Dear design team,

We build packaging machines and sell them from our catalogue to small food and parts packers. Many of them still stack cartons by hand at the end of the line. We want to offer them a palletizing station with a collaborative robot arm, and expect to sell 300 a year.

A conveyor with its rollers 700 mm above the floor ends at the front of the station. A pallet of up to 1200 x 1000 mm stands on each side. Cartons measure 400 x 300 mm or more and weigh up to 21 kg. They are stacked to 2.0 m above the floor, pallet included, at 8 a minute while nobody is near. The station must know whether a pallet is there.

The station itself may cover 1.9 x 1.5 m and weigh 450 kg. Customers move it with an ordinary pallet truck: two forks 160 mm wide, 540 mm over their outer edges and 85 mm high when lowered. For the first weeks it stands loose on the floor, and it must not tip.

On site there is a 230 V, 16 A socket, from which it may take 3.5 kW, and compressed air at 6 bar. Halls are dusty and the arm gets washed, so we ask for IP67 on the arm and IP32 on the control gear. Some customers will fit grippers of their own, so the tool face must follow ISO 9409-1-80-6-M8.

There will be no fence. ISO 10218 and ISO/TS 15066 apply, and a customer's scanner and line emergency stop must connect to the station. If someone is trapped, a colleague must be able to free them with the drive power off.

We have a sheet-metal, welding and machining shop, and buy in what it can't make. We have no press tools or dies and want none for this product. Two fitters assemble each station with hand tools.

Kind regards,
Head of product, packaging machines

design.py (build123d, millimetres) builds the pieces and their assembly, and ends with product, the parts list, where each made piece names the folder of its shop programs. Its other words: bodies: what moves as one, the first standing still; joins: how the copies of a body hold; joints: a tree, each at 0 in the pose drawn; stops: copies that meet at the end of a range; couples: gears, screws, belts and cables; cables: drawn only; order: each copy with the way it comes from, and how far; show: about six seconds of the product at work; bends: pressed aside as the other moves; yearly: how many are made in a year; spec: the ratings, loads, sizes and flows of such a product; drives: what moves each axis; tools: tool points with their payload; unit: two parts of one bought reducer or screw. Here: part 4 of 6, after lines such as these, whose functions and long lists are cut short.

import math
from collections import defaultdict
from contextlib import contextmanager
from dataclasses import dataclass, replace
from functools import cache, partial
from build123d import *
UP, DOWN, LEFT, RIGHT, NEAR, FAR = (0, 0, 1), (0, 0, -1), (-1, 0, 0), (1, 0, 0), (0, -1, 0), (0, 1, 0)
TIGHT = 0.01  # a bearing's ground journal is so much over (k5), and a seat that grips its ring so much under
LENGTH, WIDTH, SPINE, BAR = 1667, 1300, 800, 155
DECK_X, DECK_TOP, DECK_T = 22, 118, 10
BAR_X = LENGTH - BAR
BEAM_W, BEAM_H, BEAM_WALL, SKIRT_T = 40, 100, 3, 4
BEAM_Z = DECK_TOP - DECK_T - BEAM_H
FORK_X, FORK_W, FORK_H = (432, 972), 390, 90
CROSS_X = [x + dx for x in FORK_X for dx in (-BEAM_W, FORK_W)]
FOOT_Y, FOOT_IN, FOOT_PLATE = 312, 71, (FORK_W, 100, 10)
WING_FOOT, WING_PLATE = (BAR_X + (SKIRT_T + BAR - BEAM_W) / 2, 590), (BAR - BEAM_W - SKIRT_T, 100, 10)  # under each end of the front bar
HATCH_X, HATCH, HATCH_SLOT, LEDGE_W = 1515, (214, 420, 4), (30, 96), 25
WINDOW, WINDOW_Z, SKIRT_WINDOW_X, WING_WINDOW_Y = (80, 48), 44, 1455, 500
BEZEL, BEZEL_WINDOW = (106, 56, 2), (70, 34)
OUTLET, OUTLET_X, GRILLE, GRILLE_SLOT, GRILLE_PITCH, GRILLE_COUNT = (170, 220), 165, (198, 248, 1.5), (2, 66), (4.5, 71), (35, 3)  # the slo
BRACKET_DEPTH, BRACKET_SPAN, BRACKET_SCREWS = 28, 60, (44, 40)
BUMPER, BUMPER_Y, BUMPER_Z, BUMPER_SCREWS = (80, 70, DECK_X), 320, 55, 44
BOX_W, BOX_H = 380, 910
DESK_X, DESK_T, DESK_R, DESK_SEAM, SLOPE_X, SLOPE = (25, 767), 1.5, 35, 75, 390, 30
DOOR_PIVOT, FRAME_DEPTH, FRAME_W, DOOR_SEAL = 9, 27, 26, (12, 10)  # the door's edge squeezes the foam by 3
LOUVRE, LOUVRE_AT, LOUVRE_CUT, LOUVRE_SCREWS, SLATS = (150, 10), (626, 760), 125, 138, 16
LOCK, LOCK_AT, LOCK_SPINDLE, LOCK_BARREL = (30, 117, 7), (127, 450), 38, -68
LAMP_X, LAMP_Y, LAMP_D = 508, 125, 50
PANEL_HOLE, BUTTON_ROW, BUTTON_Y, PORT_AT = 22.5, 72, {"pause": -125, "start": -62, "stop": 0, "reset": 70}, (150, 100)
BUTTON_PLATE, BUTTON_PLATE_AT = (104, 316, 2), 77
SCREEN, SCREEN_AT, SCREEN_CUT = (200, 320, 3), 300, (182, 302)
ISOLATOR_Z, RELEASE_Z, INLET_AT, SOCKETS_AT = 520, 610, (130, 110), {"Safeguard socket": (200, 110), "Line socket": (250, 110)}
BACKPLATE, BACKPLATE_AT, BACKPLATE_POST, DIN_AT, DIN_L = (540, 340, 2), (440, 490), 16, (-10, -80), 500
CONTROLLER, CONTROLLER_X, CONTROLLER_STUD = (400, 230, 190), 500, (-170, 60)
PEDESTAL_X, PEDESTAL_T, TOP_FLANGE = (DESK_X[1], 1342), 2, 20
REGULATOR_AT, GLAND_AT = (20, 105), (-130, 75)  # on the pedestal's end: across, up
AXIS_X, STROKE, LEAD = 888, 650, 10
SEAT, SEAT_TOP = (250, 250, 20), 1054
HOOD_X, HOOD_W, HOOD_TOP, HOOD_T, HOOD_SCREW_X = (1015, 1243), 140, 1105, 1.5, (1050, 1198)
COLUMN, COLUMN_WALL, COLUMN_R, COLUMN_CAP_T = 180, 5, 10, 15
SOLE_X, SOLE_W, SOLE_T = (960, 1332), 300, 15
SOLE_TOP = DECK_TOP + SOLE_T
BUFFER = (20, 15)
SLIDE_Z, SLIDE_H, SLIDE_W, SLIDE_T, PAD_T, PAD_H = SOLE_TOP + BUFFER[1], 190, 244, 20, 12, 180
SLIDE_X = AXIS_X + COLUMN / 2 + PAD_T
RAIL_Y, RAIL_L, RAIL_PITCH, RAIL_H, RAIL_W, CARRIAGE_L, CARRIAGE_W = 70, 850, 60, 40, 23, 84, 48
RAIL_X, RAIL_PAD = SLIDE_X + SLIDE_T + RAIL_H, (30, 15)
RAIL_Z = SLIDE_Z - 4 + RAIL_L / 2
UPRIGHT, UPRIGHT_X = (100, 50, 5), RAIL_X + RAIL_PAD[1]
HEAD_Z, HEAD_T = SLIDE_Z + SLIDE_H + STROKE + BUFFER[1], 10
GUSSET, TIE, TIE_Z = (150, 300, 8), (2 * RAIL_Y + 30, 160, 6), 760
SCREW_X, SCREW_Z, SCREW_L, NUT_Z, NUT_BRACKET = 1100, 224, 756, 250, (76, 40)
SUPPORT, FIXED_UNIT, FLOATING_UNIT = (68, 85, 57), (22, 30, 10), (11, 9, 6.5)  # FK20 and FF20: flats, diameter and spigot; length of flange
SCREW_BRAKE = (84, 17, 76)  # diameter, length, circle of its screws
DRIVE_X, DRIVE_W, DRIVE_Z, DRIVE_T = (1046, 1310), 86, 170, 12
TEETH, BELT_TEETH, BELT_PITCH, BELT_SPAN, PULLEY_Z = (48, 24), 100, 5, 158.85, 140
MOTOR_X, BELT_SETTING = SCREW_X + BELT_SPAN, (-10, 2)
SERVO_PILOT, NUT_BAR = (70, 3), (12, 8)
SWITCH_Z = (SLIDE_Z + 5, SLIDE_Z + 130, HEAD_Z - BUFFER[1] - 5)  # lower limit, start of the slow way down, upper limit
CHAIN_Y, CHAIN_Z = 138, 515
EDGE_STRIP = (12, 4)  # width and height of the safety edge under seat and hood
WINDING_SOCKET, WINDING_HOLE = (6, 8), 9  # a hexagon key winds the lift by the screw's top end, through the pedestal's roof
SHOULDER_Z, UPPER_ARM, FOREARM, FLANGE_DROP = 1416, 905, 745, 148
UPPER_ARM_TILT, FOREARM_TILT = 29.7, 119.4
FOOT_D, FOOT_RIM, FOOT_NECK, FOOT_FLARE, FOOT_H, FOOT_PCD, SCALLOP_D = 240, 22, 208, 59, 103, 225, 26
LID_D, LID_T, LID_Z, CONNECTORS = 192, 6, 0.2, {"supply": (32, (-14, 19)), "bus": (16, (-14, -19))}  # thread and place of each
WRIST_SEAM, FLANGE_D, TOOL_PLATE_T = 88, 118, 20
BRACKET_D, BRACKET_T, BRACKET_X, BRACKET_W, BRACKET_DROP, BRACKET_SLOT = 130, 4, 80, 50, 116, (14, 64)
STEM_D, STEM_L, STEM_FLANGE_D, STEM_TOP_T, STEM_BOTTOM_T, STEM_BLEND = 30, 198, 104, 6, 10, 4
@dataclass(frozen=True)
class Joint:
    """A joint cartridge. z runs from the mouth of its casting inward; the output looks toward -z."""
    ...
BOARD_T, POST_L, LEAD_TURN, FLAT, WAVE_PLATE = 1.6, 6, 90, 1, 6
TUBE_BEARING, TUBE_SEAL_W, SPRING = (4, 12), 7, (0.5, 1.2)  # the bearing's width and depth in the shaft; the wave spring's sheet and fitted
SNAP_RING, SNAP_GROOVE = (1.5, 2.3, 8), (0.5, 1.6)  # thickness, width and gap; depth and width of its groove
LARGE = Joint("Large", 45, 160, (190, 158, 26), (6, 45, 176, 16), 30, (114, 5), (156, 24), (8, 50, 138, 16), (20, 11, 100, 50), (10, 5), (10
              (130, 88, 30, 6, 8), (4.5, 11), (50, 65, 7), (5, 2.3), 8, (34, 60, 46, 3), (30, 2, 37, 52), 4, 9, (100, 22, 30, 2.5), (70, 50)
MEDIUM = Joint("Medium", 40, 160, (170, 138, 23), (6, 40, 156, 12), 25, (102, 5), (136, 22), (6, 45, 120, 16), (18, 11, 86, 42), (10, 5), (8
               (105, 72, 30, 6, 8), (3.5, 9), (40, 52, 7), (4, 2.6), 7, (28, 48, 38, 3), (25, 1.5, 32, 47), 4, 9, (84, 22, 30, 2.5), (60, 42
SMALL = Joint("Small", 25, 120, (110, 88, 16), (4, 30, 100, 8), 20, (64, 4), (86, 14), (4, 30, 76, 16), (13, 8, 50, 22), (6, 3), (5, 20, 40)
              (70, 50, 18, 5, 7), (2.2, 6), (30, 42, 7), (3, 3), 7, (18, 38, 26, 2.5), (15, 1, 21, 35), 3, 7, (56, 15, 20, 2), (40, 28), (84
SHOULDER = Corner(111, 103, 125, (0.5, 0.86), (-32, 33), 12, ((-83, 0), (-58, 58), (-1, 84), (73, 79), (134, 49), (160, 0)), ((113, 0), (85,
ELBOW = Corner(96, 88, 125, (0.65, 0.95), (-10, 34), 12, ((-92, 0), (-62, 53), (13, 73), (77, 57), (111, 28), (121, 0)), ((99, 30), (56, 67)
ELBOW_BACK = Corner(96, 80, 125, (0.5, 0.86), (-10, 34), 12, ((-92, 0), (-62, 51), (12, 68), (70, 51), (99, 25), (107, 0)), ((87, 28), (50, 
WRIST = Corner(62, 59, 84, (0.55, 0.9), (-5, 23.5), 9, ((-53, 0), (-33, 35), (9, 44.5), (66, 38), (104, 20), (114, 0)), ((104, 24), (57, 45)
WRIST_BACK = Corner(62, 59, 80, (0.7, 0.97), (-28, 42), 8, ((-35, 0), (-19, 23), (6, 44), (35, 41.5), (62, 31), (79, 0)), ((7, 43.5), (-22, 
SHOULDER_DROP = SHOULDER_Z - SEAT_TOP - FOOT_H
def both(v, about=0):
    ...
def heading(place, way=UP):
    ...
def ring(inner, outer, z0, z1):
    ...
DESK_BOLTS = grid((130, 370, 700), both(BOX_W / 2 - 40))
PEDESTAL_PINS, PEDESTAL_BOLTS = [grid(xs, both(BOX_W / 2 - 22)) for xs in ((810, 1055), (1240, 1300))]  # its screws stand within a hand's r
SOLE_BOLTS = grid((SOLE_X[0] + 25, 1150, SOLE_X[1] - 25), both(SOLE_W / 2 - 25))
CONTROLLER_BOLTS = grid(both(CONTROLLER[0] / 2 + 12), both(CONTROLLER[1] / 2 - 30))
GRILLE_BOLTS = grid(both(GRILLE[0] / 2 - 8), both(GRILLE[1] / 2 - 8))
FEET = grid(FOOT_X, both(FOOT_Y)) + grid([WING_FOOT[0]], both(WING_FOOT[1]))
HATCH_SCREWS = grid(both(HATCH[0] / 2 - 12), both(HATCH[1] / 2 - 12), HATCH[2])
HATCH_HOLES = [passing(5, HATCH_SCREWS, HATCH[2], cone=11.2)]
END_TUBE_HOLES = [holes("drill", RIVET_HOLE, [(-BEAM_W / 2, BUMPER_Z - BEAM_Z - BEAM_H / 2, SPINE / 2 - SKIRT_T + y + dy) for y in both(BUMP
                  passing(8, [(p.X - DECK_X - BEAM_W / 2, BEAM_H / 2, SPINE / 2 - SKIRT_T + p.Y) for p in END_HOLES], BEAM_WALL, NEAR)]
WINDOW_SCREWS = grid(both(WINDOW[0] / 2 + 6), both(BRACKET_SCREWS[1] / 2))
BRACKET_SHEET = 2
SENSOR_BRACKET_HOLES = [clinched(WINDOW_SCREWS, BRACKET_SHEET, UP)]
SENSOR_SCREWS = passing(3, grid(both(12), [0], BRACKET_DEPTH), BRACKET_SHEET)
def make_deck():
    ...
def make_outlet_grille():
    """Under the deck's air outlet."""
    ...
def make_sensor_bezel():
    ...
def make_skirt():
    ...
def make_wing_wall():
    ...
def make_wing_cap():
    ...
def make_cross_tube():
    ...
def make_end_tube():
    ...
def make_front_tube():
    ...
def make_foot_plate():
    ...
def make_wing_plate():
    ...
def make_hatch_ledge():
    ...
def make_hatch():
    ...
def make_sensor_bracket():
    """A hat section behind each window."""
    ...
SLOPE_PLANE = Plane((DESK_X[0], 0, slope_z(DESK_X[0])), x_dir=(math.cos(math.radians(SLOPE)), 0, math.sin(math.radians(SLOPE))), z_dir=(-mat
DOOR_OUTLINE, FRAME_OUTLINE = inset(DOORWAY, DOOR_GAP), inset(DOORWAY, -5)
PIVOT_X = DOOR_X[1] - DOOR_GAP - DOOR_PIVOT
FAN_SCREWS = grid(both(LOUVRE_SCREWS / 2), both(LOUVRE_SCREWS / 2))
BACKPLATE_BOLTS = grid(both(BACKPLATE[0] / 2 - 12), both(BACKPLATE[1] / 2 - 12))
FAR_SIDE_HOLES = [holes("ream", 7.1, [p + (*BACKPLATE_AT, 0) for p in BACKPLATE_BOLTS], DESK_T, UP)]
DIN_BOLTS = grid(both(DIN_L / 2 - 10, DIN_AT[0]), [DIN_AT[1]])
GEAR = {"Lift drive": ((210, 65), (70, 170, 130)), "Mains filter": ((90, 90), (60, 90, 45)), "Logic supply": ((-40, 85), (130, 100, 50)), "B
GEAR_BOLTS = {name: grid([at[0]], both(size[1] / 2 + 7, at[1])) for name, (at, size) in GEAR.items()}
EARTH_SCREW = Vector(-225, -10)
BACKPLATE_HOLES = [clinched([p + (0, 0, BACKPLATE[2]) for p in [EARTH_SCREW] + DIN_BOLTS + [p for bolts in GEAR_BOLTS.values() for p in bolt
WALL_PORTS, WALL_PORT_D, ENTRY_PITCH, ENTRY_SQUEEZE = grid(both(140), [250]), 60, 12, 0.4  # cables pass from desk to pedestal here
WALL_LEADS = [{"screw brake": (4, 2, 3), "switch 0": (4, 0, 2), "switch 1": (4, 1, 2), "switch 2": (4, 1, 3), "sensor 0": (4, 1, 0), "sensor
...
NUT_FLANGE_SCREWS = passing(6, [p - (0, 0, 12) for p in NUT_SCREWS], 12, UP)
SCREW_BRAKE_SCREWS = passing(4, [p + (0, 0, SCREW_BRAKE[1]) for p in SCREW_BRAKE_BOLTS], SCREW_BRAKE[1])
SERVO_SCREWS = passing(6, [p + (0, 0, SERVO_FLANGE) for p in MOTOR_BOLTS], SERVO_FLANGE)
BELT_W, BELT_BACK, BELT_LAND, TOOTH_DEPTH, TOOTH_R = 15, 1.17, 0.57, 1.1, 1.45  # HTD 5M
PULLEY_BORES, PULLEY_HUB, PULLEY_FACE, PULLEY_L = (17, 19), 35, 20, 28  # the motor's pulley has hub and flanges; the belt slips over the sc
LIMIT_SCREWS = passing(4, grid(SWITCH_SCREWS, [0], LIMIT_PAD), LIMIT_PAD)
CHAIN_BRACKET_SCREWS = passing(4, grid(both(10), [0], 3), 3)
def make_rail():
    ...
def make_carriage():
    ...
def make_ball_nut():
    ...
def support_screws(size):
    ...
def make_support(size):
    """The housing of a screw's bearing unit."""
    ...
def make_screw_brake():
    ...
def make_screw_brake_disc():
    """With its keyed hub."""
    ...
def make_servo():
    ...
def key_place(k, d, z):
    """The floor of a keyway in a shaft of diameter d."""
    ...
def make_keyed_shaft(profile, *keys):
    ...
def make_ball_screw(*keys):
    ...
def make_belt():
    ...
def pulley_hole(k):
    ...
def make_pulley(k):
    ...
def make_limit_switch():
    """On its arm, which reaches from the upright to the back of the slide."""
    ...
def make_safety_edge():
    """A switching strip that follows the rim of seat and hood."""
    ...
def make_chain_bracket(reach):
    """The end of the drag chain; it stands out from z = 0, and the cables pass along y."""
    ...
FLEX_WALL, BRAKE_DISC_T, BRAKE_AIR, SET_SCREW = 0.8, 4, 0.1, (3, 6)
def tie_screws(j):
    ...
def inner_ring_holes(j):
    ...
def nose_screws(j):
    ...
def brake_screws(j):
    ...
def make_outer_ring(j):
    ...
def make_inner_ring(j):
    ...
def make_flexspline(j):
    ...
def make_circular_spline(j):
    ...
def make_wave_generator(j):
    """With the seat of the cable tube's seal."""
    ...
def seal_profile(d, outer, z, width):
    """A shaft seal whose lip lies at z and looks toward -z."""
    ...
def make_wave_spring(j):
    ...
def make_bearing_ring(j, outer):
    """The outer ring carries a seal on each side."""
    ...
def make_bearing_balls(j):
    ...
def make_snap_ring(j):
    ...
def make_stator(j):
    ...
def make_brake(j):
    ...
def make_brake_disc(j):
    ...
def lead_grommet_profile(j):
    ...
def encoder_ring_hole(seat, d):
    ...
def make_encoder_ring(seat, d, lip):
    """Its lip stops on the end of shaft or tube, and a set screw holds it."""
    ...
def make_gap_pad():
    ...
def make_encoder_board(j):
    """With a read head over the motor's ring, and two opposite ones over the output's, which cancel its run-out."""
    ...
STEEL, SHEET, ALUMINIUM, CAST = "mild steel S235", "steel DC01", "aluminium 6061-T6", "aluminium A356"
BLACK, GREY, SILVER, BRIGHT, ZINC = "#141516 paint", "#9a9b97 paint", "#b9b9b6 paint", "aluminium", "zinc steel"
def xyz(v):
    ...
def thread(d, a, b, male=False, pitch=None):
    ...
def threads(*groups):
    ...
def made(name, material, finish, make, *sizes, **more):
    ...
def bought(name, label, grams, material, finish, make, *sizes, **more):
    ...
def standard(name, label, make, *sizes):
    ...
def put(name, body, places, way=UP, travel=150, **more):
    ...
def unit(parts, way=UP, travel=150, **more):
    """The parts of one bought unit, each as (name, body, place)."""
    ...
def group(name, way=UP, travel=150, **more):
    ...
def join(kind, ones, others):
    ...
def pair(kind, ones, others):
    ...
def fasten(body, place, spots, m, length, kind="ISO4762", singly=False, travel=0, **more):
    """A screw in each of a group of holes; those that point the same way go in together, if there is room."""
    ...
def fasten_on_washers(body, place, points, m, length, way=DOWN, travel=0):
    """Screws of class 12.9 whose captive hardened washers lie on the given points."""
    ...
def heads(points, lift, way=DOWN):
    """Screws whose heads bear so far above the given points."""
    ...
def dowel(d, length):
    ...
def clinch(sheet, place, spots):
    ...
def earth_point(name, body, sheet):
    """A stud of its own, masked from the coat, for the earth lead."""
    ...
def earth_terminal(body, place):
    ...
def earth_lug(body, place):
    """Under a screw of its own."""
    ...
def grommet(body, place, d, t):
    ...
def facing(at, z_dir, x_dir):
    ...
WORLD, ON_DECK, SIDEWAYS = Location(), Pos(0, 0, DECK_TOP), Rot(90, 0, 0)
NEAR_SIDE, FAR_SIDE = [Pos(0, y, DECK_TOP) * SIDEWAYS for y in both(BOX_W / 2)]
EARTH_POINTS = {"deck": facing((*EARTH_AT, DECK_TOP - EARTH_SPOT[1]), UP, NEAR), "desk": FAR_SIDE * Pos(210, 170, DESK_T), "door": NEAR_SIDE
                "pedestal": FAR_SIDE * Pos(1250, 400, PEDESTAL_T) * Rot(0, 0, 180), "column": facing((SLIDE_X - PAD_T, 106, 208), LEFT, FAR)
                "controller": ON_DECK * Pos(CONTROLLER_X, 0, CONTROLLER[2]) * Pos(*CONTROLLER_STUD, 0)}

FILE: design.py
WINDOWS = [facing((SKIRT_WINDOW_X, side * (SPINE / 2 - SKIRT_T), BEAM_Z + WINDOW_Z), (0, -side, 0), RIGHT) for side in both(1)]
WINDOWS += [facing((BAR_X + SKIRT_T, y, BEAM_Z + WINDOW_Z), RIGHT, FAR) for y in both(WING_WINDOW_Y)]


def build_base():
    under, middle, inside = DECK_TOP - DECK_T, BEAM_Z + BEAM_H / 2, SPINE / 2 - SKIRT_T
    deck = put(made("Deck", STEEL, BLACK, make_deck), "frame", Pos(0, 0, under))
    tubes = put(made("Cross tube", STEEL, BLACK, make_cross_tube), "frame", [Pos(x + BEAM_W / 2, inside, middle) * SIDEWAYS for x in CROSS_X], DOWN)
    end_place = Pos(DECK_X + BEAM_W / 2, inside, middle) * SIDEWAYS
    end = put(made("End tube", STEEL, BLACK, make_end_tube), "frame", end_place, DOWN)
    front = put(made("Front tube", STEEL, BLACK, make_front_tube), "frame", Pos(LENGTH - BEAM_W / 2, WIDTH / 2, middle) * SIDEWAYS, DOWN)
    skirts = put(made("Skirt", STEEL, BLACK, make_skirt), "frame", [Pos(0, y, BEAM_Z) * SIDEWAYS for y in (-inside, SPINE / 2)], DOWN)
    walls = put(made("Wing wall", STEEL, BLACK, make_wing_wall), "frame", [facing((BAR_X + SKIRT_T, -SPINE / 2, BEAM_Z), LEFT, NEAR), facing((BAR_X, SPINE / 2, BEAM_Z), RIGHT, FAR)], DOWN)
    caps = put(made("Wing cap", STEEL, BLACK, make_wing_cap), "frame", [Pos(BAR_X, y, BEAM_Z) * SIDEWAYS for y in (SKIRT_T - WIDTH / 2, WIDTH / 2)], DOWN)
    plates = put(made("Foot plate", STEEL, BLACK, make_foot_plate), "frame",
                 [Pos(x + FORK_W / 2, y, under - FOOT_PLATE[2]) * Rot(0, 0, turn) for x, turn in zip(FORK_X, (0, 180)) for y in both(FOOT_Y)], DOWN)
    ledges = put(made("Hatch ledge", STEEL, BLACK, make_hatch_ledge), "frame", [Pos(HATCH_X, 0, under) * Rot(0, 0, turn) * Pos(0, HATCH_SCREWS[1].Y, 0) for turn in (0, 180)])
    wing_plates = put(made("Wing plate", STEEL, BLACK, make_wing_plate), "frame", [Pos(p.X, p.Y, under - WING_PLATE[2]) for p in FEET[-2:]], DOWN)
    join("weld", deck, tubes + end + front + skirts + walls + caps + plates + ledges + wing_plates)
    join("weld", skirts, tubes + end)
    join("weld", front, caps)
    pair("weld", walls * 2, skirts + caps)
    earth_point("deck", "frame", deck)
    join("press", deck, put(dowel(8, 20), "frame", [Pos(p.X, p.Y, under) for p in PEDESTAL_PINS]))

    feet = FEET
    label = "levelling foot M16 x 110, base 100, with anti-slip pad and two holes for floor anchors"
    foot = bought("Levelling foot", label, 620, "steel", ZINC, make_levelling_foot, threads=[thread(16, (0, 0, LEVELLER_HEX[1]), (0, 0, LEVELLER_L), True)])
    pad = bought("Foot pad", label, 90, "polyurethane", "#d9691e plastic", make_foot_pad)
    for n, p in enumerate(feet, 1):
        with group(f"foot {n}", DOWN):
            unit([(foot, "frame", Pos(p)), (pad, "frame", Pos(p))])
            put(standard("Lock nut M16", "ISO4035 M16", make_nut, 16, 24, 8), "frame", Pos(p.X, p.Y, under - FOOT_PLATE[2] - 8))
    d, h = CAP_SIZE
    cap = bought("Thread cap", "screw-on thread cap M16", 4, "PE", "white plastic", make_round, [(8, 0), (d / 2, 0), (d / 2, h - 2), (d / 2 - 2, h), (0, h), (0, h - 2), (8, h - 2)], threads=[thread(16, (0, 0, 0), (0, 0, h - 2))])
    put(cap, "frame", [Pos(p.X, p.Y, LEVELLER_L - h + 3) for p in feet])

    for n, place in enumerate(WINDOWS, 1):
        with group(f"pallet sensor {n}", DOWN):
            clinch(put(made("Sensor bracket", SHEET, BLACK, make_sensor_bracket), "frame", place), place, *SENSOR_BRACKET_HOLES)
            sensor = bought("Pallet sensor", "photoelectric sensor 24 V PNP, background suppression", 30, "ABS", "#3f8fd0 plastic", make_pallet_sensor, threads=threads(SENSOR_HOLES))
            put(sensor, "frame", place * Pos(0, 0, BRACKET_DEPTH - BRACKET_SHEET) * Rot(180, 0, 0), heading(place, DOWN), 40)
            fasten("frame", place, SENSOR_SCREWS, 3, 8)
        put(made("Sensor bezel", SHEET, BLACK, make_sensor_bezel), "frame", place * Pos(0, 0, -SKIRT_T - BEZEL[2]), heading(place, DOWN), 40)
        fasten("frame", place, heads(WINDOW_SCREWS, SKIRT_T + BEZEL[2], UP), 4, 10, "ISO7380")
    nut = bought("Rivet nut", "blind rivet nut M6, reduced head, sheet 0.5-3, steel", 3.36, "steel", ZINC, make_round, RIVET_NUT_PROFILE, threads=[thread(6, *[(0, 0, z) for z in RIVET_NUT_THREAD])])
    join("crimp", end, put(nut, "frame", [facing(p, LEFT, UP) for p, _ in END_TUBE_HOLES[0].on(end_place).spots], LEFT, 30))
    for y in both(BUMPER_Y):
        place = facing((DECK_X, y, BUMPER_Z), LEFT, UP)
        put(bought("Bumper", "wall bumper 80 x 70 x 22, polyurethane on a steel plate", 210, "polyurethane", "black plastic", make_bumper), "frame", place, LEFT)
        fasten("frame", place, BUMPER_HOLES, 6, 20)
    place = Pos(HATCH_X, 0, DECK_TOP - HATCH[2])
    put(made("Hatch", STEEL, BLACK, make_hatch), "frame", place)
    fasten("frame", place, HATCH_HOLES[0], 5, 10, "ISO10642")


UPRIGHT_MIDDLE = UPRIGHT_X + UPRIGHT[0] / 2
SERVO_PLACE = Pos(MOTOR_X, 0, DRIVE_Z + DRIVE_T)
CHAIN_X = (UPRIGHT_MIDDLE + sum(CHAIN_SCREWS) / 2, AXIS_X + CHAIN_END[0])


FLOATING_PLACE, SCREW_BRAKE_PLACE = Pos(SCREW_X, 0, HEAD_Z + HEAD_T), Pos(SCREW_X, 0, HEAD_Z) * Rot(180, 0, 0)


def key(body, place, k, d, z):
    w = KEYS[k][0]
    put(bought(f"Key {w}x{KEY_L}", f"parallel key DIN6885 A {w} x {w} x {KEY_L}, steel C45", round(0.0072 * w * w * KEY_L, 1), "steel C45", "bright steel", make_key, k), body, place * key_place(k, d, z), FAR, 8)


def build_lift_drive():
    """Ball screw, brake, belt and servo on their plate. The load takes 2.3 N m on the screw, and the screw's own brake holds it without the belt."""
    plate, screw, nut, fixed = Pos(0, 0, DRIVE_Z), Pos(SCREW_X, 0, SCREW_Z), Pos(SCREW_X, 0, NUT_Z), Pos(SCREW_X, 0, SCREW_Z - FIXED_UNIT[0])
    lock_nut, brake_key = (JOURNAL_Z, JOURNAL_Z + LOCK_NUT_L), (1, 20, HEAD_Z - SCREW_BRAKE[1] / 2 - SCREW_Z)
    put(made("Drive plate", STEEL, ZINC, make_drive_plate), "frame", plate)
    put(made("Bearing stand", STEEL, ZINC, make_bearing_stand), "frame", Pos(SCREW_X, 0, DRIVE_Z + DRIVE_T))
    label = "ball screw fixed bearing unit FK20, paired angular contact bearings with lock nut"
    unit([(bought("Fixed bearing housing", label, 950, "steel", "blackened steel", make_support, FIXED_UNIT), "frame", fixed),
          (bought("Fixed bearing", label, 250, "bearing steel", "ground steel", make_round, ring(20, 32, JOURNAL_Z, 0), threads=[thread(20, *[(0, 0, z) for z in lock_nut], pitch=1)]), "lift screw", screw)])
    fasten("frame", fixed, support_screws(FIXED_UNIT), 6, 40)
    with group("ball screw"):
        label = f"ball screw and nut 25 x {LEAD}, thread {SCREW_L} long, 29 kN, hexagon socket {WINDING_SOCKET[0]} in its top end"
        unit([(bought("Ball screw", label, 2950, "bearing steel", "bright steel", make_ball_screw, (0, PULLEY_BORES[0], KEY_Z - SCREW_Z), brake_key,
                      threads=[thread(25, (0, 0, 0), (0, 0, SCREW_L), True, LEAD), thread(20, (0, 0, lock_nut[0]), (0, 0, lock_nut[1] + 2), True, 1)]), "lift screw", screw),
              (bought("Ball nut", label, 572, "bearing steel", "grey steel", make_ball_nut, threads=[thread(25, (0, 0, -12), (0, 0, 73), pitch=LEAD)]), "column", nut)])
        put(made("Nut bracket", ALUMINIUM, BRIGHT, make_nut_bracket), "column", nut, UP, 800)
        fasten("column", nut, NUT_FLANGE_SCREWS, 6, 25)
    key("lift screw", screw, *brake_key)
    label = "spring-applied brake 24 V, 5 N m, with steel flange, bore 20 with keyway"
    unit([(bought("Screw brake", label, 480, "steel", "blackened steel", make_screw_brake), "frame", SCREW_BRAKE_PLACE),
          (bought("Screw brake disc", label, 110, "steel", "grey steel", make_screw_brake_disc), "lift screw", SCREW_BRAKE_PLACE)])
    label = "AC servo motor 230 V 750 W, 2.4 N m, 80 frame, with brake and absolute encoder"
    unit([(bought("Lift servo", label, 3300, "aluminium", "black paint", make_servo), "frame", SERVO_PLACE),
          (bought("Lift servo shaft", label, 175, "steel", "ground steel", make_keyed_shaft, ring(0, PULLEY_BORES[1], -40, 40), (1, PULLEY_BORES[1], KEY_Z - DRIVE_Z - DRIVE_T)), "lift rotor", SERVO_PLACE)])
    bars = [Pos(MOTOR_X, y + NUT_BAR[0] / 2, DRIVE_Z - NUT_BAR[1]) * SIDEWAYS for y in both(MOTOR_BOLTS[0].Y)]
    put(made("Motor bar", STEEL, ZINC, make_nut_bar), "frame", bars, DOWN, 60)
    fasten("frame", SERVO_PLACE, SERVO_SCREWS, 6, 30)
    for k, (name, body, x, grams, kind) in enumerate((("Screw pulley", "lift screw", SCREW_X, 215, "plain"), ("Motor pulley", "lift rotor", MOTOR_X, 55, "flanged"))):
        place, hole = Pos(x, 0, PULLEY_Z), pulley_hole(k)
        key(body, place, k, PULLEY_BORES[k], KEY_Z - PULLEY_Z)
        put(bought(name, f"timing pulley HTD 5M, {TEETH[k]} teeth, {kind}, bore {PULLEY_BORES[k]} with keyway, for a belt 15 wide", grams, "aluminium", BRIGHT, make_pulley, k, threads=threads(hole)), body, place, DOWN, 60)
        fasten(body, place, heads([(PULLEY_BORES[k] / 2, 0, hole.spots[0][0].Z)], 8, LEFT), 5, 8, "ISO4026", travel=hole.depth + 5)
    belt = bought("Timing belt", f"timing belt round-tooth 5 mm, 15 wide, endless, {BELT_TEETH * BELT_PITCH} long, {BELT_TEETH} teeth", 26, "rubber", "black rubber", make_belt, flexible=True)
    put(belt, "frame", Pos(SCREW_X, 0, PULLEY_Z + (PULLEY_FACE - BELT_W) / 2), in_place="wound")
    for bar in bars:
        fasten("frame", bar, heads([(JACK_X + BELT_SETTING[0], JACK_Z, NUT_BAR[0] / 2)], 20, LEFT), 6, 20)
    put(made("Drive post", STEEL, ZINC, make_drive_post), "frame", [Pos(p.X, p.Y, SOLE_TOP) for p in POST_SPOTS], DOWN, 60)

def build_lift_frame():
    with group("weldment"):
        sole = put(made("Lift sole", STEEL, BLACK, make_lift_sole), "frame", ON_DECK)
        uprights = [put(made(name, STEEL, BLACK, make_upright, side), "frame", Pos(UPRIGHT_MIDDLE, side * RAIL_Y, SOLE_TOP))[0] for name, side in (("Near upright", -1), ("Far upright", 1))]
        pads = put(made("Rail pad", STEEL, BLACK, make_rail_pad), "frame", [facing((UPRIGHT_X, y, RAIL_Z), LEFT, way) for y, way in zip(both(RAIL_Y), (UP, DOWN))], LEFT)
        gussets = put(made("Gusset", STEEL, BLACK, make_gusset), "frame", [Pos(UPRIGHT_X + UPRIGHT[0], y + GUSSET[2] / 2, SOLE_TOP) * SIDEWAYS for y in both(RAIL_Y)], RIGHT, 200)
        tie = put(made("Tie plate", STEEL, BLACK, make_tie_plate), "frame", facing((UPRIGHT_X + UPRIGHT[0], 0, TIE_Z), RIGHT, FAR), RIGHT)
        head = put(made("Lift head", STEEL, BLACK, make_lift_head), "frame", Pos(0, 0, HEAD_Z))
        join("weld", uprights, sole + tie + head)
        join("weld", gussets, sole)
        pair("weld", uprights * 2, pads + gussets)
    label = f"profile rail and carriage 25, standard, {RAIL_L} long, 26.5 kN"
    rail = bought("Rail", label, 2730, "bearing steel", "ground steel", make_rail)
    carriage = bought("Carriage", label, 510, "bearing steel", "ground steel", make_carriage, threads=threads(CARRIAGE_HOLES))
    for y in both(RAIL_Y):
        place = facing((RAIL_X, y, RAIL_Z), LEFT, UP)
        parts = unit([(rail, "frame", place)] + [(carriage, "column", place * Pos(SLIDE_Z + z - RAIL_Z, 0, 0)) for z in CARRIAGE_Z], LEFT)
        for spots, shift in ((RAIL_SCREWS.spots[4:], 0), (RAIL_SCREWS.spots[:4], 300)):
            fasten("frame", place, replace(RAIL_SCREWS, spots=spots), 6, 25, **({"aside": {c: [0, 0, shift] for c in parts[1:]}} if shift else {}))
    buffer = bought("Buffer", "buffer 20 x 15, polyurethane, with stud M6", 12, "polyurethane", "#c8a032 plastic", make_round, [(0, -10), (3, -10), (3, 0), (BUFFER[0] / 2, 0), (BUFFER[0] / 2, BUFFER[1]), (0, BUFFER[1])],
                    threads=[thread(6, (0, 0, 0), (0, 0, -10), True)])
    put(buffer, "frame", [Pos(p.X, p.Y, SOLE_TOP) for p in BUFFER_SPOTS], UP, 30)
    put(buffer, "frame", [Pos(p.X, p.Y, HEAD_Z) * Rot(180, 0, 0) for p in BUFFER_SPOTS], DOWN, 30)
    with group("lift drive", LEFT, 400):
        build_lift_drive()
    # The slide's nut centres the drive at the foot of its stroke and the floating bearing at the top, before their screws are tightened.
    fasten_on_washers("frame", WORLD, [p + (0, 0, DRIVE_Z + DRIVE_T) for p in POST_SPOTS], 8, 65, travel=300)
    label = "ball screw floating bearing unit FF20"
    _, bearing = unit([(bought("Floating bearing housing", label, 380, "steel", "blackened steel", make_support, FLOATING_UNIT), "frame", FLOATING_PLACE),
                       (bought("Floating bearing", label, 50, "bearing steel", "ground steel", make_round, ring(20, 32, *both(BEARING_W / 2))), "lift screw", FLOATING_PLACE)])
    join("press", [bearing], ["Ball screw-1"])  # a circlip holds it too
    fasten("frame", FLOATING_PLACE, support_screws(FLOATING_UNIT), 6, 14)
    fasten("frame", SCREW_BRAKE_PLACE, SCREW_BRAKE_SCREWS, 4, 25)


def build_lift():
    with group("lift"):
        build_lift_frame()
    fasten("frame", ON_DECK, heads(SOLE_BOLTS, SOLE_T), 10, 25)
    slide, pad = [facing((x, 0, SLIDE_Z), RIGHT, FAR) for x in (SLIDE_X, SLIDE_X - PAD_T)]
    put(made("Slide", ALUMINIUM, BRIGHT, make_slide), "column", slide, LEFT)
    fasten("column", slide, CARRIAGE_SCREWS, 6, 20)
    fasten("column", slide, NUT_BRACKET_SCREWS, 8, 25)
    with group("column", LEFT, 300):
        column = put(made("Column", STEEL, BLACK, make_column), "column", Pos(AXIS_X, 0, COLUMN_Z))
        plate = put(made("Column pad", STEEL, BLACK, make_column_pad), "column", pad, RIGHT)
        join("weld", column, plate)
        join("weld", column, put(made("Column cap", STEEL, BLACK, make_column_cap), "column", Pos(AXIS_X, 0, COLUMN_Z + COLUMN_L)))
        earth_point("column", "column", plate)
        place = Pos(AXIS_X, 0, COLUMN_Z) * COVER_SEAT
        put(made("Column cover", STEEL, BLACK, make_column_cover), "column", place, LEFT, 30)
        fasten("column", place, COVER_SCREWS, 3, 6, "ISO10642")
    fasten("column", pad, heads(PAD_BOLTS, 0, UP), 10, 30)
    limit, slow = ("Limit switch", "inductive limit switch 24 V PNP"), ("Slow zone switch", "inductive safety switch 24 V, two channels, PL d, on while clear")
    for z, (name, label) in zip(SWITCH_Z, (limit, slow, limit)):
        place = facing((UPRIGHT_MIDDLE, -RAIL_Y - UPRIGHT[1] / 2, z), NEAR, RIGHT)
        put(bought(name, label + ", factor 1, range 5, on its steel arm", 60, "steel", "#e0b020 paint", make_limit_switch), "frame", place, NEAR)
        fasten("frame", place, LIMIT_SCREWS, 4, 10)
    for name, body, at in (("Fixed chain end", "frame", (CHAIN_X[0], RAIL_Y + UPRIGHT[1] / 2, CHAIN_Z)), ("Moving chain end", "column", (CHAIN_X[1], COLUMN / 2, CHAIN_END[1]))):
        place = facing(at, FAR, LEFT)
        put(bought(name, f"drag chain end bracket 34 x 29, {name.split()[0].lower()} end", 35, "PA6", "black plastic", make_chain_bracket, CHAIN_Y - at[1]), body, place, FAR)
        fasten(body, place, CHAIN_BRACKET_SCREWS, 4, 8)


END_PANEL = facing((END_X, 0, DECK_TOP), RIGHT, FAR)
VALVE_PLACE = Pos(VALVE_X, 0, SEAT_TOP)
BACKPLATE_FACE = FAR_SIDE * Pos(*BACKPLATE_AT, BACKPLATE_POST + BACKPLATE[2])
EARTH_LUG = BACKPLATE_FACE * Pos(EARTH_SCREW) * Rot(0, 0, 180)
SLOPE_FACE, LOCK_PLACE = ON_DECK * SLOPE_PLANE.location, NEAR_SIDE * Pos(*LOCK_AT, 0)
SPINDLE = LOCK_PLACE * Pos(0, LOCK_SPINDLE, 0)
BUTTON_PLACES = {key: SLOPE_FACE * Pos(BUTTON_ROW, y, BUTTON_PLATE[2]) for key, y in BUTTON_Y.items()}
ISOLATOR_PLACE, RELEASE_PLACE = [facing((DESK_X[0], 0, DECK_TOP + z), LEFT, UP) for z in (ISOLATOR_Z, RELEASE_Z)]
INLET_PLACE, SAFEGUARD_PLACE, LINE_PLACE = [FAR_SIDE * Pos(*at, 0) * Rot(180, 0, 0) for at in (INLET_AT, *SOCKETS_AT.values())]
ENTRY_PLACES = [facing((DESK_X[1] - DESK_T, p.X, DECK_TOP + p.Y), RIGHT, FAR) for p in WALL_PORTS]


def from_inside(place, back, out):
    """The way of what is fitted inside the desk: off its seat, to a point above the deck's air outlet, and out."""
    first = heading(place, DOWN) * back
    return [xyz(first), xyz(Vector(165, 0, DECK_TOP + 500) - place.position - first), xyz(Vector(out) * 700)]


def panel_nut(place, d, t, body="frame", **more):
    nut = bought(f"Panel nut M{d}", f"panel nut M{d} x 1.5", d // 5, "PA6", "black plastic", make_nut, d, d + 5, 5, threads=[thread(d, (0, 0, 0), (0, 0, 5), pitch=1.5)])
    put(nut, body, place * Pos(0, 0, -t - 5), heading(place, DOWN), 50, **more)


def panel_unit(name, label, grams, finish, place, *others, t=DESK_T):
    d, head = PANEL_UNITS[name]
    bought(name, label, grams, "PA6", finish, make_round, barrel(d) + head, threads=[thread(d, (0, 0, 0), (0, 0, -42), True, 1.5)])
    unit([(part, "frame", place) for part in (name, *others)], heading(place), 80)
    panel_nut(place, d, t, path=from_inside(place, 50, NEAR))


def filter_fan(body, place):
    put(bought("Filter fan", "filter fan 150 x 150, 24 V 8 W, 60 m3/h", 480, "ABS", "#c9cac5 plastic", make_filter_fan, threads=threads(LOUVRE_HOLES)), body, place, heading(place))
    fasten(body, place, heads(FAN_SCREWS, DESK_T, UP), 4, 10, "ISO7380")


def build_pedestal():
    with group("pedestal", UP, 1000):
        top = put(made("Pedestal top", SHEET, BLACK, make_pedestal_top), "frame", Pos(0, 0, DECK_TOP + BOX_H - PEDESTAL_T))
        near = put(made("Pedestal near side", SHEET, BLACK, make_pedestal_near_side), "frame", NEAR_SIDE, NEAR)
        far = put(made("Pedestal far side", SHEET, BLACK, make_pedestal_far_side), "frame", FAR_SIDE, FAR)
        join("weld", top, near + far)
        clinch(near, NEAR_SIDE, *pedestal_side_holes(-1))
        clinch(far, FAR_SIDE, *pedestal_side_holes(1))
        earth_point("pedestal", "frame", far)
    for side in both(1):
        fasten("frame", ON_DECK, heads([p for p in PEDESTAL_BOLTS if p.Y * side > 0], PEDESTAL_T), 6, 12, singly=True, path=[[0, 0, 45], [0, -12 * side, 0], [150, 0, 0]])
    with group("pedestal end", RIGHT):
        put(made("Pedestal end", SHEET, BLACK, make_pedestal_end), "frame", END_PANEL)
        place = END_PANEL * Pos(*REGULATOR_AT, PEDESTAL_T)
        put(bought("Regulator", "shut-off valve, filter and regulator G3/8, 0.5 to 0.8 MPa", 520, "aluminium", "#2b2724 paint", make_regulator, threads=threads(REGULATOR_HOLES)), "frame", place, RIGHT)
        fasten("frame", END_PANEL, heads(REGULATOR_SCREWS, 0, UP), 4, 8, "ISO7380")
        place = END_PANEL * Pos(*GLAND_AT, PEDESTAL_T)
        put(bought("Cable gland", "cable gland M20, multiple insert", 12, "PA6", "white plastic", make_round, GLAND_PROFILE, threads=[thread(20, (0, 0, 0), (0, 0, -10), True, 1.5)]), "frame", place, RIGHT)
        panel_nut(place, 20, PEDESTAL_T)
    fasten("frame", END_PANEL, heads(END_SCREWS, PEDESTAL_T), 4, 6, "ISO7380")
    seat, hood = Pos(AXIS_X, 0, HOOD_Z), Pos(0, 0, HOOD_Z)
    with group("seat"):
        plate = put(made("Seat", STEEL, BLACK, make_seat), "column", seat)
        join("press", plate, put(dowel(8, 24), "column", [Pos(p + (AXIS_X, 0, SEAT_TOP - 12)) for p in FOOT_DOWELS]))
        label = f"safety switching strip {EDGE_STRIP[0]} x {EDGE_STRIP[1]}, self-adhesive, made up to a frame, trips at 25 N, with end resistor 8k2, PL d"
        join("glue", plate, put(bought("Safety edge", label, 75, "rubber EPDM", "black rubber", make_safety_edge), "column", seat, DOWN, 20))
    fasten("column", seat, SEAT_SCREWS, 12, 35, "ISO10642")
    bolts = [p - (VALVE_X, 0, 0) for p in VALVE_SCREWS]
    put(bought("Gripper valves", "two solenoid valves 3/2 on a manifold, 24 V 2 W, vacuum (normally open) and blow-off", 420, "aluminium", BRIGHT, make_case, VALVES, bolts, 4), "column", VALVE_PLACE)
    fasten("column", VALVE_PLACE, heads(bolts, 2), 4, 8, "ISO7380")
    put(made("Hood", SHEET, BLACK, make_hood), "column", hood)
    grommet("column", hood * facing((HOOD_EXIT[0], HOOD_W / 2 - HOOD_T, HOOD_EXIT[1]), FAR, UP), 26, HOOD_T)
    for screws in HOOD_SCREWS:
        fasten("column", hood, screws, 4, 8, "ISO7380")


GEAR_LABELS = {"Lift drive": ("servo drive 230 V 750 W with safe torque off and safely limited speed, logic on 24 V", 1500), "Mains filter": ("mains filter 250 V 20 A", 350), "Logic supply": ("power supply 230 V to 24 V 10 A", 750), "Brake resistor": ("brake resistor 50 ohm 200 W", 300),
               "Breaker": ("circuit breaker 2-pole C20", 220), "Logic breaker": ("circuit breaker 1-pole and neutral C6", 115), "Lift breaker": ("circuit breaker 1-pole and neutral C10", 115),
               "Contactor": ("safety contactor 25 A, coil 24 V", 500), "Safety controller": ("safety controller 24 V, ten two-channel inputs, six outputs, PL d", 350),
               "Bus terminals": ("fieldbus terminals 24 V, 32 inputs and 32 outputs", 420), "Terminal strip": ("terminal strip with a fuse for each 24 V branch, 0 V and earth terminals", 160),
               "Brake relay": ("safety relay 24 V, two forcibly guided contacts 6 A, with clamp diodes, for two brakes", 120), "Release supply": ("DC converter 24 V to 48 V 1 A, proof against short circuit", 250)}


def build_switchgear():
    place = BACKPLATE_FACE * Pos(0, 0, -BACKPLATE[2])
    clinch(put(made("Backplate", "galvanised steel DX51D", ZINC, make_backplate), "frame", place), place, *BACKPLATE_HOLES)
    for name, (at, size) in GEAR.items():
        bolts, place = [p - (*at, 0) for p in GEAR_BOLTS[name]], BACKPLATE_FACE * Pos(*at, 0)
        put(bought(name, *GEAR_LABELS[name], "steel", "#55585c paint", make_case, size, bolts, 4), "frame", place, NEAR)
        fasten("frame", place, heads(bolts, 2), 4, 6, "ISO7380")
    earth_lug("frame", EARTH_LUG)
    place = BACKPLATE_FACE * Pos(*DIN_AT, 0)
    rail = put(bought("DIN rail", f"DIN rail 35 x 7.5, {DIN_L} long", 175, "steel", ZINC, make_din_rail), "frame", place, NEAR)
    fasten("frame", BACKPLATE_FACE, heads(DIN_BOLTS, 1), 4, 6, "ISO7380")
    for name, (x, size) in DIN_GEAR.items():
        bought(name, *GEAR_LABELS[name], "PA6", "#d8d8d2 plastic", make_din_unit, size)
        for n in range(2 if name == "Contactor" else 1):
            join("snap", rail, put(name, "frame", place * Pos(x + n * (size[0] + 3), 0, 0), NEAR))


def build_door():
    earth_point("door", "door", put(made("Door", SHEET, GREY, make_door), "door", NEAR_SIDE))
    filter_fan("door", NEAR_SIDE * Pos(*LOUVRE_AT, 0))
    label = "cabinet lock with swing handle"
    unit([(bought("Lock case", label, 110, "zinc", "#c4c5c2 paint", make_lock_case, threads=threads(LOCK_HOLES)), "door", LOCK_PLACE),
          (bought("Lock handle", label, 70, "zinc", "#b4b5b2 paint", make_lock_handle, threads=threads(SPINDLE_HOLE)), "latch", SPINDLE)], NEAR)
    fasten("door", LOCK_PLACE, heads([p for p, _ in LOCK_HOLES.spots], DESK_T, UP), 4, 6, "ISO7380")


def build_desk():
    place = ON_DECK * Pos(CONTROLLER_X, 0, 0)
    label, stud = "robot controller 230 V, fused, with motor supply 48 V 50 A, brake chopper, bus end of 120 ohm and earth stud M6", thread(6, *[(*CONTROLLER_STUD, CONTROLLER[2] + z) for z in (2, 12)], True)
    put(bought("Robot controller", label, 13000, "steel", "#3a3d42 paint", make_robot_controller, threads=[stud]), "frame", place, UP, 250)
    fasten("frame", place, heads(CONTROLLER_BOLTS, 2), 6, 12)
    earth_terminal("frame", EARTH_POINTS["controller"])
    frame = NEAR_SIDE * Pos(0, 0, -FRAME_DEPTH - DESK_T)
    ends = [facing((PIVOT_X, DOOR_PIVOT - BOX_W / 2, DECK_TOP + FRAME_OUTLINE[k][1]), way, RIGHT) for k, way in ((0, UP), (2, DOWN))]
    with group("desk", UP, 1200):
        near = put(made("Desk near side", SHEET, GREY, make_desk_near_side), "frame", NEAR_SIDE)
        recess = put(made("Door frame", SHEET, GREY, make_door_frame), "frame", frame, FAR)
        join("weld", recess, put(made("Hinge boss", STEEL, GREY, make_hinge_boss), "frame", ends, FAR, 60))
        roof = put(made("Desk roof", SHEET, GREY, make_desk_roof), "frame", ON_DECK, FAR)
        front = put(made("Desk front", SHEET, GREY, make_desk_front), "frame", ON_DECK, LEFT)
        wall = put(made("Desk wall", SHEET, GREY, make_desk_wall), "frame", facing((DESK_X[1] - DESK_T, 0, DECK_TOP), RIGHT, FAR), RIGHT)
        far = put(made("Desk far side", SHEET, GREY, make_desk_far_side), "frame", FAR_SIDE, FAR)
        join("weld", near + far, roof + front + wall)
        join("weld", roof, front + wall)
        join("weld", near, recess)
        earth_point("desk", "frame", far)
        for name, place, leads in zip(("Near cable entry", "Far cable entry"), ENTRY_PLACES, WALL_LEADS):
            entry = bought(name, f"split rubber cable entry, IP54, for a hole of {WALL_PORT_D} in a wall of {DESK_T}, {len(leads)} leads", 16, "rubber", "black rubber", make_cable_entry, leads)
            join("press", wall, put(entry, "frame", place, RIGHT, 30))
        stud = standard("Standoff M5x16", f"STANDOFF M5x{BACKPLATE_POST}", make_round, ring(5, 7.1, 0, BACKPLATE_POST))
        join("press", far, put(stud, "frame", [FAR_SIDE * Pos(p) for p, _ in FAR_SIDE_HOLES[0].spots], FAR, 40))
    fasten("frame", ON_DECK, heads(DESK_BOLTS, DESK_T), 6, 12, singly=True, path=[[0, 0, 250], [0, -700, 0]])
    filter_fan("frame", FAR_SIDE * Pos(*LOUVRE_AT, 0) * Rot(0, 180, 0))
    put(made("Button plate", "aluminium 5052-H32", "#38393b paint", make_button_plate), "frame", SLOPE_FACE, heading(SLOPE_FACE), 30)
    button = partial(panel_unit, t=DESK_T + BUTTON_PLATE[2])
    button("Pause button", "mushroom push button 22 mm, 24 V", 45, "#8e2a24 plastic", BUTTON_PLACES["pause"])
    for key in ("start", "reset"):
        button("Push button", "flush push button 22 mm, 24 V, lit", 35, "#55575a plastic", BUTTON_PLACES[key])
    button("Stop button", "emergency stop button 22 mm, two break contacts", 50, "#c8242a plastic", BUTTON_PLACES["stop"])
    panel_unit("Service port", "panel socket 22 mm, RJ45, with cap", 25, "black plastic", SLOPE_FACE * Pos(*PORT_AT, 0))
    label = "dome signal lamp 50 mm, 24 V 2 W, three colours"
    for y in both(LAMP_Y):
        panel_unit("Lamp base", label, 50, "black plastic", ON_DECK * Pos(LAMP_X, y, BOX_H), bought("Lamp dome", label, 20, "PC", "#ececf4 plastic", make_round, DOME_PROFILE))
    panel_unit("Isolator", "main switch 2-pole 25 A, lockable, for a 22 mm hole", 140, "#c8242a plastic", ISOLATOR_PLACE)
    panel_unit("Mains inlet", "power inlet 250 V 20 A, three poles, M32", 110, "black plastic", INLET_PLACE)
    panel_unit("Release button", "key switch 22 mm, springs back, two make contacts 48 V 2 A", 70, "black plastic", RELEASE_PLACE)
    panel_unit("Safeguard socket", "panel socket 22 mm, M12, twelve poles, 24 V, IP67, with cap", 30, "#e0b020 plastic", SAFEGUARD_PLACE)
    panel_unit("Line socket", "panel socket 22 mm, M12, eight poles, 24 V, IP67, with cap", 30, "black plastic", LINE_PLACE)
    place = SLOPE_FACE * Pos(SCREEN_AT, 0, 0)
    put(bought("Screen", "touch panel 13.3 inch, capacitive, 24 V 18 W", 1900, "aluminium", "#303236 paint", make_screen, threads=threads(SCREEN_HOLES)), "frame", place, heading(place))
    for turn in (0, 180):
        put(bought("Screen clamp", "panel clamp for the touch panel", 110, "steel", ZINC, make_screen_clamp), "frame", place * Rot(0, 0, turn), heading(place, DOWN), 50)
        fasten("frame", place * Rot(0, 0, turn), SCREEN_CLAMP_HOLES, 4, 10)
    with group("switchgear", NEAR, 500):
        build_switchgear()
    fasten("frame", BACKPLATE_FACE, heads(BACKPLATE_BOLTS, 0), 5, 10, "ISO7380")
    join("glue", recess, put(made("Door seal", "foam", "black rubber", make_door_seal), "frame", frame * Pos(0, 0, DESK_T), NEAR))
    gap = DOOR_OUTLINE[0][1] - FRAME_OUTLINE[0][1] - DESK_T
    put(bought("Hinge bush", f"spacer 6.2 x 10 x {gap:g}, acetal", 0.4, "POM", "black plastic", make_round, ring(6.2, 10, 0, gap)), "frame", ends[0] * Pos(0, 0, DESK_T), path=[[0, 0, 10], [0, -60, 0]])
    with group("door", NEAR):
        build_door()
    pin = bought("Hinge pin", "shoulder screw 6 x 10, M5, ISO 7379, 12.9", 5.9, "alloy steel", "blackened steel", make_shoulder_screw, threads=[thread(5, (0, 0, -2.4), (0, 0, -9.5), True)])
    for end in ends:  # hinge pins and tongue are fitted through the deck's air outlet
        clear = heading(end) * 260
        put(pin, "frame", end, path=[xyz(clear), [-60, 0, 0], *from_inside(Pos(clear + (-60, 0, 0)) * end, 0, DOWN)[1:]])
    put(bought("Lock tongue", "cam with ramps, for a square 8", 40, "zinc", ZINC, make_lock_tongue), "latch", SPINDLE, path=from_inside(SPINDLE, 20, DOWN))
    fasten("latch", SPINDLE, heads([(0, 0, TONGUE_Z - TONGUE[2])], 0, UP), 5, 10, "ISO7380", path=from_inside(SPINDLE, 20, DOWN))
    place = Pos(OUTLET_X, 0, DECK_TOP - DECK_T - GRILLE[2])
    put(made("Outlet grille", "galvanised steel DX51D", ZINC, make_outlet_grille), "frame", place, DOWN)
    fasten("frame", place, heads(GRILLE_BOLTS, 0, UP), 4, 8, "ISO7380")


SHOULDER_AT = Vector(AXIS_X, 0, SHOULDER_Z)
ELBOW_AT = SHOULDER_AT + Vector(math.sin(math.radians(UPPER_ARM_TILT)), 0, math.cos(math.radians(UPPER_ARM_TILT))) * UPPER_ARM
WRIST_AT = ELBOW_AT + Vector(math.sin(math.radians(FOREARM_TILT)), 0, math.cos(math.radians(FOREARM_TILT))) * FOREARM
TOOL_AT = WRIST_AT + (0, WRIST.mouth + WRIST_BACK.mouth, 0)
LID_PLACE, FOOT_PLACE = Pos(AXIS_X, 0, SEAT_TOP + LID_Z), Pos(AXIS_X, 0, SEAT_TOP + FOOT_H)
FOOT_LUG = FOOT_PLACE * facing(FOOT_EARTH, DOWN, LEFT)
SHOULDER_PLACE = Pos(SHOULDER_AT) * Rot(0, 90, 0) * Rot(-90, 0, 0)

UPPER_ARM_PLACE = Pos(SHOULDER_AT - (0, 2 * SHOULDER.mouth, 0)) * Rot(0, UPPER_ARM_TILT - 90, 0) * Rot(90, 0, 0)
ELBOW_PLACE = Pos(ELBOW_AT) * Rot(0, FOREARM_TILT - 90, 0) * Rot(-90, 0, 0)
FOREARM_PLACE = Pos(WRIST_AT) * Rot(0, FOREARM_TILT + 90, 0) * Rot(90, 0, 0)
WRIST_PLACE = Pos(TOOL_AT) * Rot(0, 90, 0) * Rot(-90, 0, 0)
FLANGE_PLACE, TOOL_FACE = Pos(TOOL_AT - (0, 0, WRIST_SEAM)), Pos(TOOL_AT - (0, 0, FLANGE_DROP))
PAD_TOP = TOOL_FACE * Pos(0, 0, -BRACKET_T - STEM_L)


@dataclass(frozen=True)
class Axle:
    """A joint of the arm: its cartridge, the body and place of its housing and of its output, and which of the two moves."""

    name: str
    size: Joint
    holder: str
    housing: Location
    driven: str
    output: Location
    housing_moves: bool
    span: tuple
    speed: int

    rotor = property(lambda a: a.name + " rotor")


BENT = FOREARM_TILT - UPPER_ARM_TILT
AXLES = [Axle("base", LARGE, "shoulder", SHOULDER_PLACE * tube_end(SHOULDER_DROP), "column", FOOT_PLACE, True, both(360), 120),
         Axle("shoulder", LARGE, "upper arm", UPPER_ARM_PLACE * barrel_socket(SHOULDER), "shoulder", SHOULDER_PLACE * barrel_spigot(SHOULDER), True, both(360), 120),
         Axle("elbow", MEDIUM, "upper arm", UPPER_ARM_PLACE * ELBOW_CORNER * barrel_socket(ELBOW), "forearm", ELBOW_PLACE * barrel_spigot(ELBOW_BACK), False, both(165, BENT), 120),
         Axle("wrist pitch", SMALL, "forearm", FOREARM_PLACE * barrel_socket(WRIST), "wrist", WRIST_PLACE * barrel_spigot(WRIST_BACK), False, both(360), 234),
         Axle("tool turn", SMALL, "wrist", WRIST_PLACE * tube_end(WRIST_SEAM), "tool", FLANGE_PLACE, False, both(360), 234)]
# Of each size: rated and peak torque at the output, the motor's torque and its N m for each A, the brake's torque, the bearings' rating, and grams of
# outer ring, inner ring, flexspline, circular spline, wave generator, stator, rotor, brake, the bearing's parts and encoder.
# Rated: the motor's torque through the reducer at 72 per cent, or the reducer's own limit where that is less.
RATINGS = {LARGE: (819, 1147, (7.2, 0.15), 12, 6.1, (1550, 1650, 350, 1500, 800, 1500, 400, 950, (20.7, 23.6, 6.9), 70)),
           MEDIUM: (415, 841, (3.6, 0.15), 6, 3.4, (1250, 1150, 260, 1000, 560, 900, 240, 620, (13.3, 15.1, 3.5), 60)),
           SMALL: (108, 155, (1.25, 0.1), 2, 2.9, (420, 350, 80, 240, 130, 270, 75, 170, (10.2, 12, 2.8), 25))}
DRIVES, COUPLES = [], []


def shaft_seal(name, rubber, d, outer, z, width):
    return bought(name, f"shaft seal {d} x {outer} x {width}, {rubber}", round(outer * width / 35, 1), f"rubber {rubber}", "black rubber", make_round, seal_profile(d, outer, z, width))


def shaft_bearing(a, z, way):
    """Returns its inner ring."""
    j, (*_, load, (*_, grams, _)) = a.size, RATINGS[a.size]
    label = f"thin section bearing {' x '.join(map(str, j.bearing))}, radial, sealed on both sides, {load} kN"
    parts = [(bought(f"{j.name} bearing inner ring", label, grams[0], "bearing steel", "ground steel", make_bearing_ring, j, False), a.rotor),
             (bought(f"{j.name} bearing outer ring", label, grams[1], "bearing steel", "ground steel", make_bearing_ring, j, True), a.holder),
             (bought(f"{j.name} bearing balls", label, grams[2], "steel balls in a brass cage", "brass", make_bearing_balls, j), a.holder)]
    return unit([(*part, a.housing * Pos(0, 0, z)) for part in parts], way)[:1]


def build_motor(a):
    """Stator and shaft in their housing. Both rings of the rear bearing are held both ways, against the wave generator's thrust of 510, 420 and 120 N at the most;
    the front one slides in its seat, and a wave spring loads both."""
    j, size, fixed, inward = a.size, a.size.name, a.housing, heading(a.housing)
    _, _, (torque, constant), _, _, (*_, stator_g, rotor_g, _, _, _) = RATINGS[j]
    bore_d, outer_d, _ = j.bearing
    motor_label = f"frameless servo motor {j.stator[0]} x {j.stator[2]}, 48 V, {torque} N m at {torque / constant:g} A"
    housing = put(made(f"{size} motor housing", ALUMINIUM, BRIGHT, make_motor_housing, j), a.holder, fixed)
    stator = put(bought(f"{size} stator", motor_label, stator_g, "electrical steel", "copper", make_stator, j), a.holder, fixed, inward)
    join("glue", housing, stator)
    spring = bought(f"{size} wave spring", f"wave washer for a bearing of {outer_d}, {SPRING[0]} thick, {j.spring[0]} waves, free height {j.spring[1]}, {2 * outer_d} N at {SPRING[1]}", round(outer_d / 25, 1), "spring steel", "blackened steel", make_wave_spring, j, flexible=True)
    put(spring, a.holder, fixed * Pos(0, 0, j.case_z - SPRING[1]), inward)
    with group(a.name + " shaft", inward):
        shaft = put(made(f"{size} rotor shaft", "steel C45", "bright steel", make_rotor_shaft, j), a.rotor, fixed)
        magnets = ring(j.shaft[1], j.stator[1] - 1.5, j.stack_z, j.stack_z + j.stator[2])
        rotor = put(bought(f"{size} rotor", motor_label, rotor_g, "steel", "grey steel", make_round, magnets), a.rotor, fixed, inward)
        join("glue", shaft, rotor)
        join("press", shaft, shaft_bearing(a, j.case_z, -inward))
        d, outer, z = j.tube[0], j.tube[2], (j.tail_z - TUBE_BEARING[1], j.tail_z - TUBE_BEARING[1] + TUBE_BEARING[0])
        label = f"thin section bearing {d} x {outer} x {TUBE_BEARING[0]}, radial, sealed on both sides"
        rings = unit([(bought(f"{size} tube bearing outer ring", label, round(0.17 * d, 1), "bearing steel", "ground steel", make_round, ring(d + 2.06, outer, *z)), a.rotor, fixed),
                      (bought(f"{size} tube bearing inner ring", label, round(0.1 * d, 1), "bearing steel", "ground steel", make_round, ring(d, d + 2, *z)), a.driven, fixed)], inward)
        join("press", shaft, rings[:1])
    with group(a.name + " shield", inward):
        shield = put(made(f"{size} end shield", ALUMINIUM, BRIGHT, make_end_shield, j), a.holder, fixed)
        sleeve = bought(f"{size} lead grommet", f"silicone grommet for a hole of {j.lead[1]}, {j.shield + 2} long", j.lead[1] / 50, "silicone", "black rubber", make_round, lead_grommet_profile(j))
        join("glue", shield, put(sleeve, a.holder, fixed * Pos(j.lead_at + (0, 0, j.rear_z - 2)), -inward, 20))
    fasten(a.holder, fixed, end_shield_holes(j)[0], j.small, 4 * j.small)
    join("press", shaft, shaft_bearing(a, j.journal_z, inward))
    clip = bought(f"{size} snap ring", f"snap ring SW {bore_d} x {SNAP_RING[0]}, without lugs, for a shaft", round(bore_d / 12, 1), "spring steel", "blackened steel", make_snap_ring, j, flexible=True)
    join("snap", shaft, put(clip, a.rotor, fixed, inward, 60))
    join("press", housing, put(shaft_seal(f"{size} shaft seal", "FKM", bore_d, outer_d, j.lip_z, j.shaft_seal), a.holder, fixed, -inward))
    return stator + rotor


def build_reducer(a):
    """Its grease lies between three seals, on the rotor shaft, the cable tube and the driven link, and the bung of the gauges' lead.
    On greased faces (0.1) the sixteen screws of the sensor's rim hold 2760, 1310 and 365 N m, and the screws in the casting 1930, 1280 and 240: no less than the brakes pass on."""
    j, size, fixed, out, inward = a.size, a.size.name, a.housing, a.output, heading(a.housing)
    outer_g, inner_g, flex_g, spline_g, wave_g, *_ = RATINGS[j][-1]
    label = f"strain wave reducer size {j.frame}, {j.ratio} to 1, high torque, hollow, with crossed roller bearing"
    parts = (("outer ring", outer_g, make_outer_ring, a.holder, fixed, {}), ("flexspline", flex_g, make_flexspline, a.holder, fixed, {}), ("wave generator", wave_g, make_wave_generator, a.rotor, fixed, {}),
             ("circular spline", spline_g, make_circular_spline, a.driven, out, {}), ("inner ring", inner_g, make_inner_ring, a.driven, out, {"threads": threads(inner_ring_holes(j))}))
    _, flexspline, wave, spline, _ = unit([(bought(f"{size} {name}", label, grams, "alloy steel", "ground steel", make, j, **more), body, place) for name, grams, make, body, place, more in parts], -inward)
    COUPLES.append({"follows": a.rotor, "drive": a.name, "ratio": (j.ratio + 1) * (-1 if a.housing_moves else 1), "between": [wave, flexspline if a.housing_moves else spline], "unit": True})
    fasten(a.holder, fixed, tie_screws(j), j.small, j.tie)
    fasten(a.rotor, fixed, nose_screws(j), j.shaft[3], 12)
    join("press", [wave], put(shaft_seal(f"{size} tube seal", "FKM", j.tube[0], j.tube[3], j.wave_z, TUBE_SEAL_W), a.rotor, fixed, -inward))
    with group(a.name + " sensor", -inward, 200):  # a fitting cone leads the tube through the seal's lip
        metal = ("alloy steel 42CrMo4", "grey steel") if j is LARGE else ("aluminium 7075-T6", BRIGHT)
        sensor = put(made(f"{size} torque sensor", *metal, make_torque_sensor, j), a.driven, out)
        tube = put(made(f"{size} cable tube", "steel C45", "ground steel", make_cable_tube, j), a.driven, out, inward)
        gauges = bought(f"{size} gauge ring", f"four strain gauge bridges with amplifier, 5 V, potted against grease, on a ring of {j.back_d - 2:g}", 12, "FR4", "#b8742a plastic", make_round, ring(j.sensor[2] + 1, j.back_d - 2, j.rim_z - 1, j.rim_z))
        join("glue", sensor, tube + put(gauges, a.driven, out, -inward))
        d, length = j.pin
        pin = bought(f"Hardened dowel {d}x{length}", f"hardened dowel pin {d} m6 x {length}, steel, ISO 8734", round(0.0061 * d * d * length, 1), "steel", "ground steel", make_round, pin_profile(d, length))
        join("press", sensor, put(pin, a.driven, [out * Pos(p) for p in pin_spots(j, j.web_z)], -inward))
    fasten(a.driven, out, torque_sensor_holes(j)[0], *j.output[:2])


def build_joint_drive(a):
    """Brake, encoders and boards; all of it comes off again with a key."""
    j, size, fixed, inward = a.size, a.size.name, a.housing, heading(a.housing)
    _, _, _, hold, _, (*_, brake_g, _, encoder_g) = RATINGS[j]
    put(made(f"{size} bearing spacer", ALUMINIUM, BRIGHT, make_bearing_spacer, j), a.holder, fixed, inward, 60)
    label = f"spring-applied brake 48 V, {hold} N m, with steel flange, bore {j.shaft[2]} with two flats"
    unit([(bought(f"{size} brake", label, 0.85 * brake_g, "steel", "blackened steel", make_brake, j), a.holder, fixed),
          (bought(f"{size} brake disc", label, 0.15 * brake_g, "steel", "grey steel", make_brake_disc, j), a.rotor, fixed)], inward)
    fasten(a.holder, fixed, brake_screws(j), j.small, j.brake[2])
    for name, body, place, share, seat, d, lip, tip in (("motor", a.rotor, fixed * Pos(0, 0, j.encoder_z), 0.7, j.shaft[2], j.encoder[0], j.shaft[2] - 5, shaft_flats(j)[0]),
                                                        ("output", a.driven, a.output * Pos(0, 0, j.output_ring_z), 0.45, j.tube[0], j.encoder[1], j.tube[0] - 2 * j.tube[1], (j.tube[0] - TIGHT) / 2)):
        hole = encoder_ring_hole(seat, d)
        put(bought(f"{size} {name} encoder ring", f"magnetic ring {d}, absolute track, on a hub of bore {seat}", share * encoder_g, "steel", "blackened steel", make_encoder_ring, seat, d, lip, threads=threads(hole)), body, place, inward)
        fasten(body, place, heads([(tip, 0, hole.spots[0][0].Z)], SET_SCREW[1], LEFT), *SET_SCREW, "ISO4026", travel=d / 2)

    def posts(z, length):
        post = bought(f"Post M{j.small}x{length}", f"hexagon standoff M{j.small} x {length}, male and female", length / 4, "brass", "brass", make_post, j.small, length,
                      threads=[thread(j.small, (0, 0, 0), (0, 0, -POST_STUD), True), thread(j.small, (0, 0, length), (0, 0, length - POST_STUD + 1))])
        put(post, a.holder, [fixed * Pos(p) for p in post_spots(j, z)], inward, 60)

    posts(j.brake_z, j.board[3])
    label = f"read board 5 V, 19 bit, for magnetic rings {j.encoder[0]} and {j.encoder[1]}"
    put(bought(f"{size} encoder board", label, 0.45 * encoder_g, "FR4", "#1d5c38 plastic", make_encoder_board, j), a.holder, fixed, inward)
    posts(j.reader_z + BOARD_T, POST_L)
    if j is not SMALL:
        cup = put(made("Heat sink", ALUMINIUM, BRIGHT, make_heat_sink), a.holder, fixed * Pos(0, 0, j.brake_z), inward)
        pad = bought("Gap pad", f"thermal pad {GAP_PAD[0]} x {GAP_PAD[1]}, 5 W/mK, insulating, self-adhesive", 16, "silicone", "#8fa3b8 rubber", make_gap_pad)
        join("glue", cup, put(pad, a.holder, fixed * Pos(0, GAP_PAD_Y, j.board_z - HEAT_GAP), inward))
    board, place = board_size(j), fixed * Pos(0, 0, j.board_z)
    with group(a.name + " board", inward):
        put(made(f"{board.name} drive board", "FR4", "#1d6b3a plastic", make_drive_board, board), a.holder, place)
        grommet(a.holder, place, j.board[1], BOARD_T)
    fasten(a.holder, fixed, heads(post_spots(j, j.board_z), BOARD_T), j.small, 6 + j.board[4])
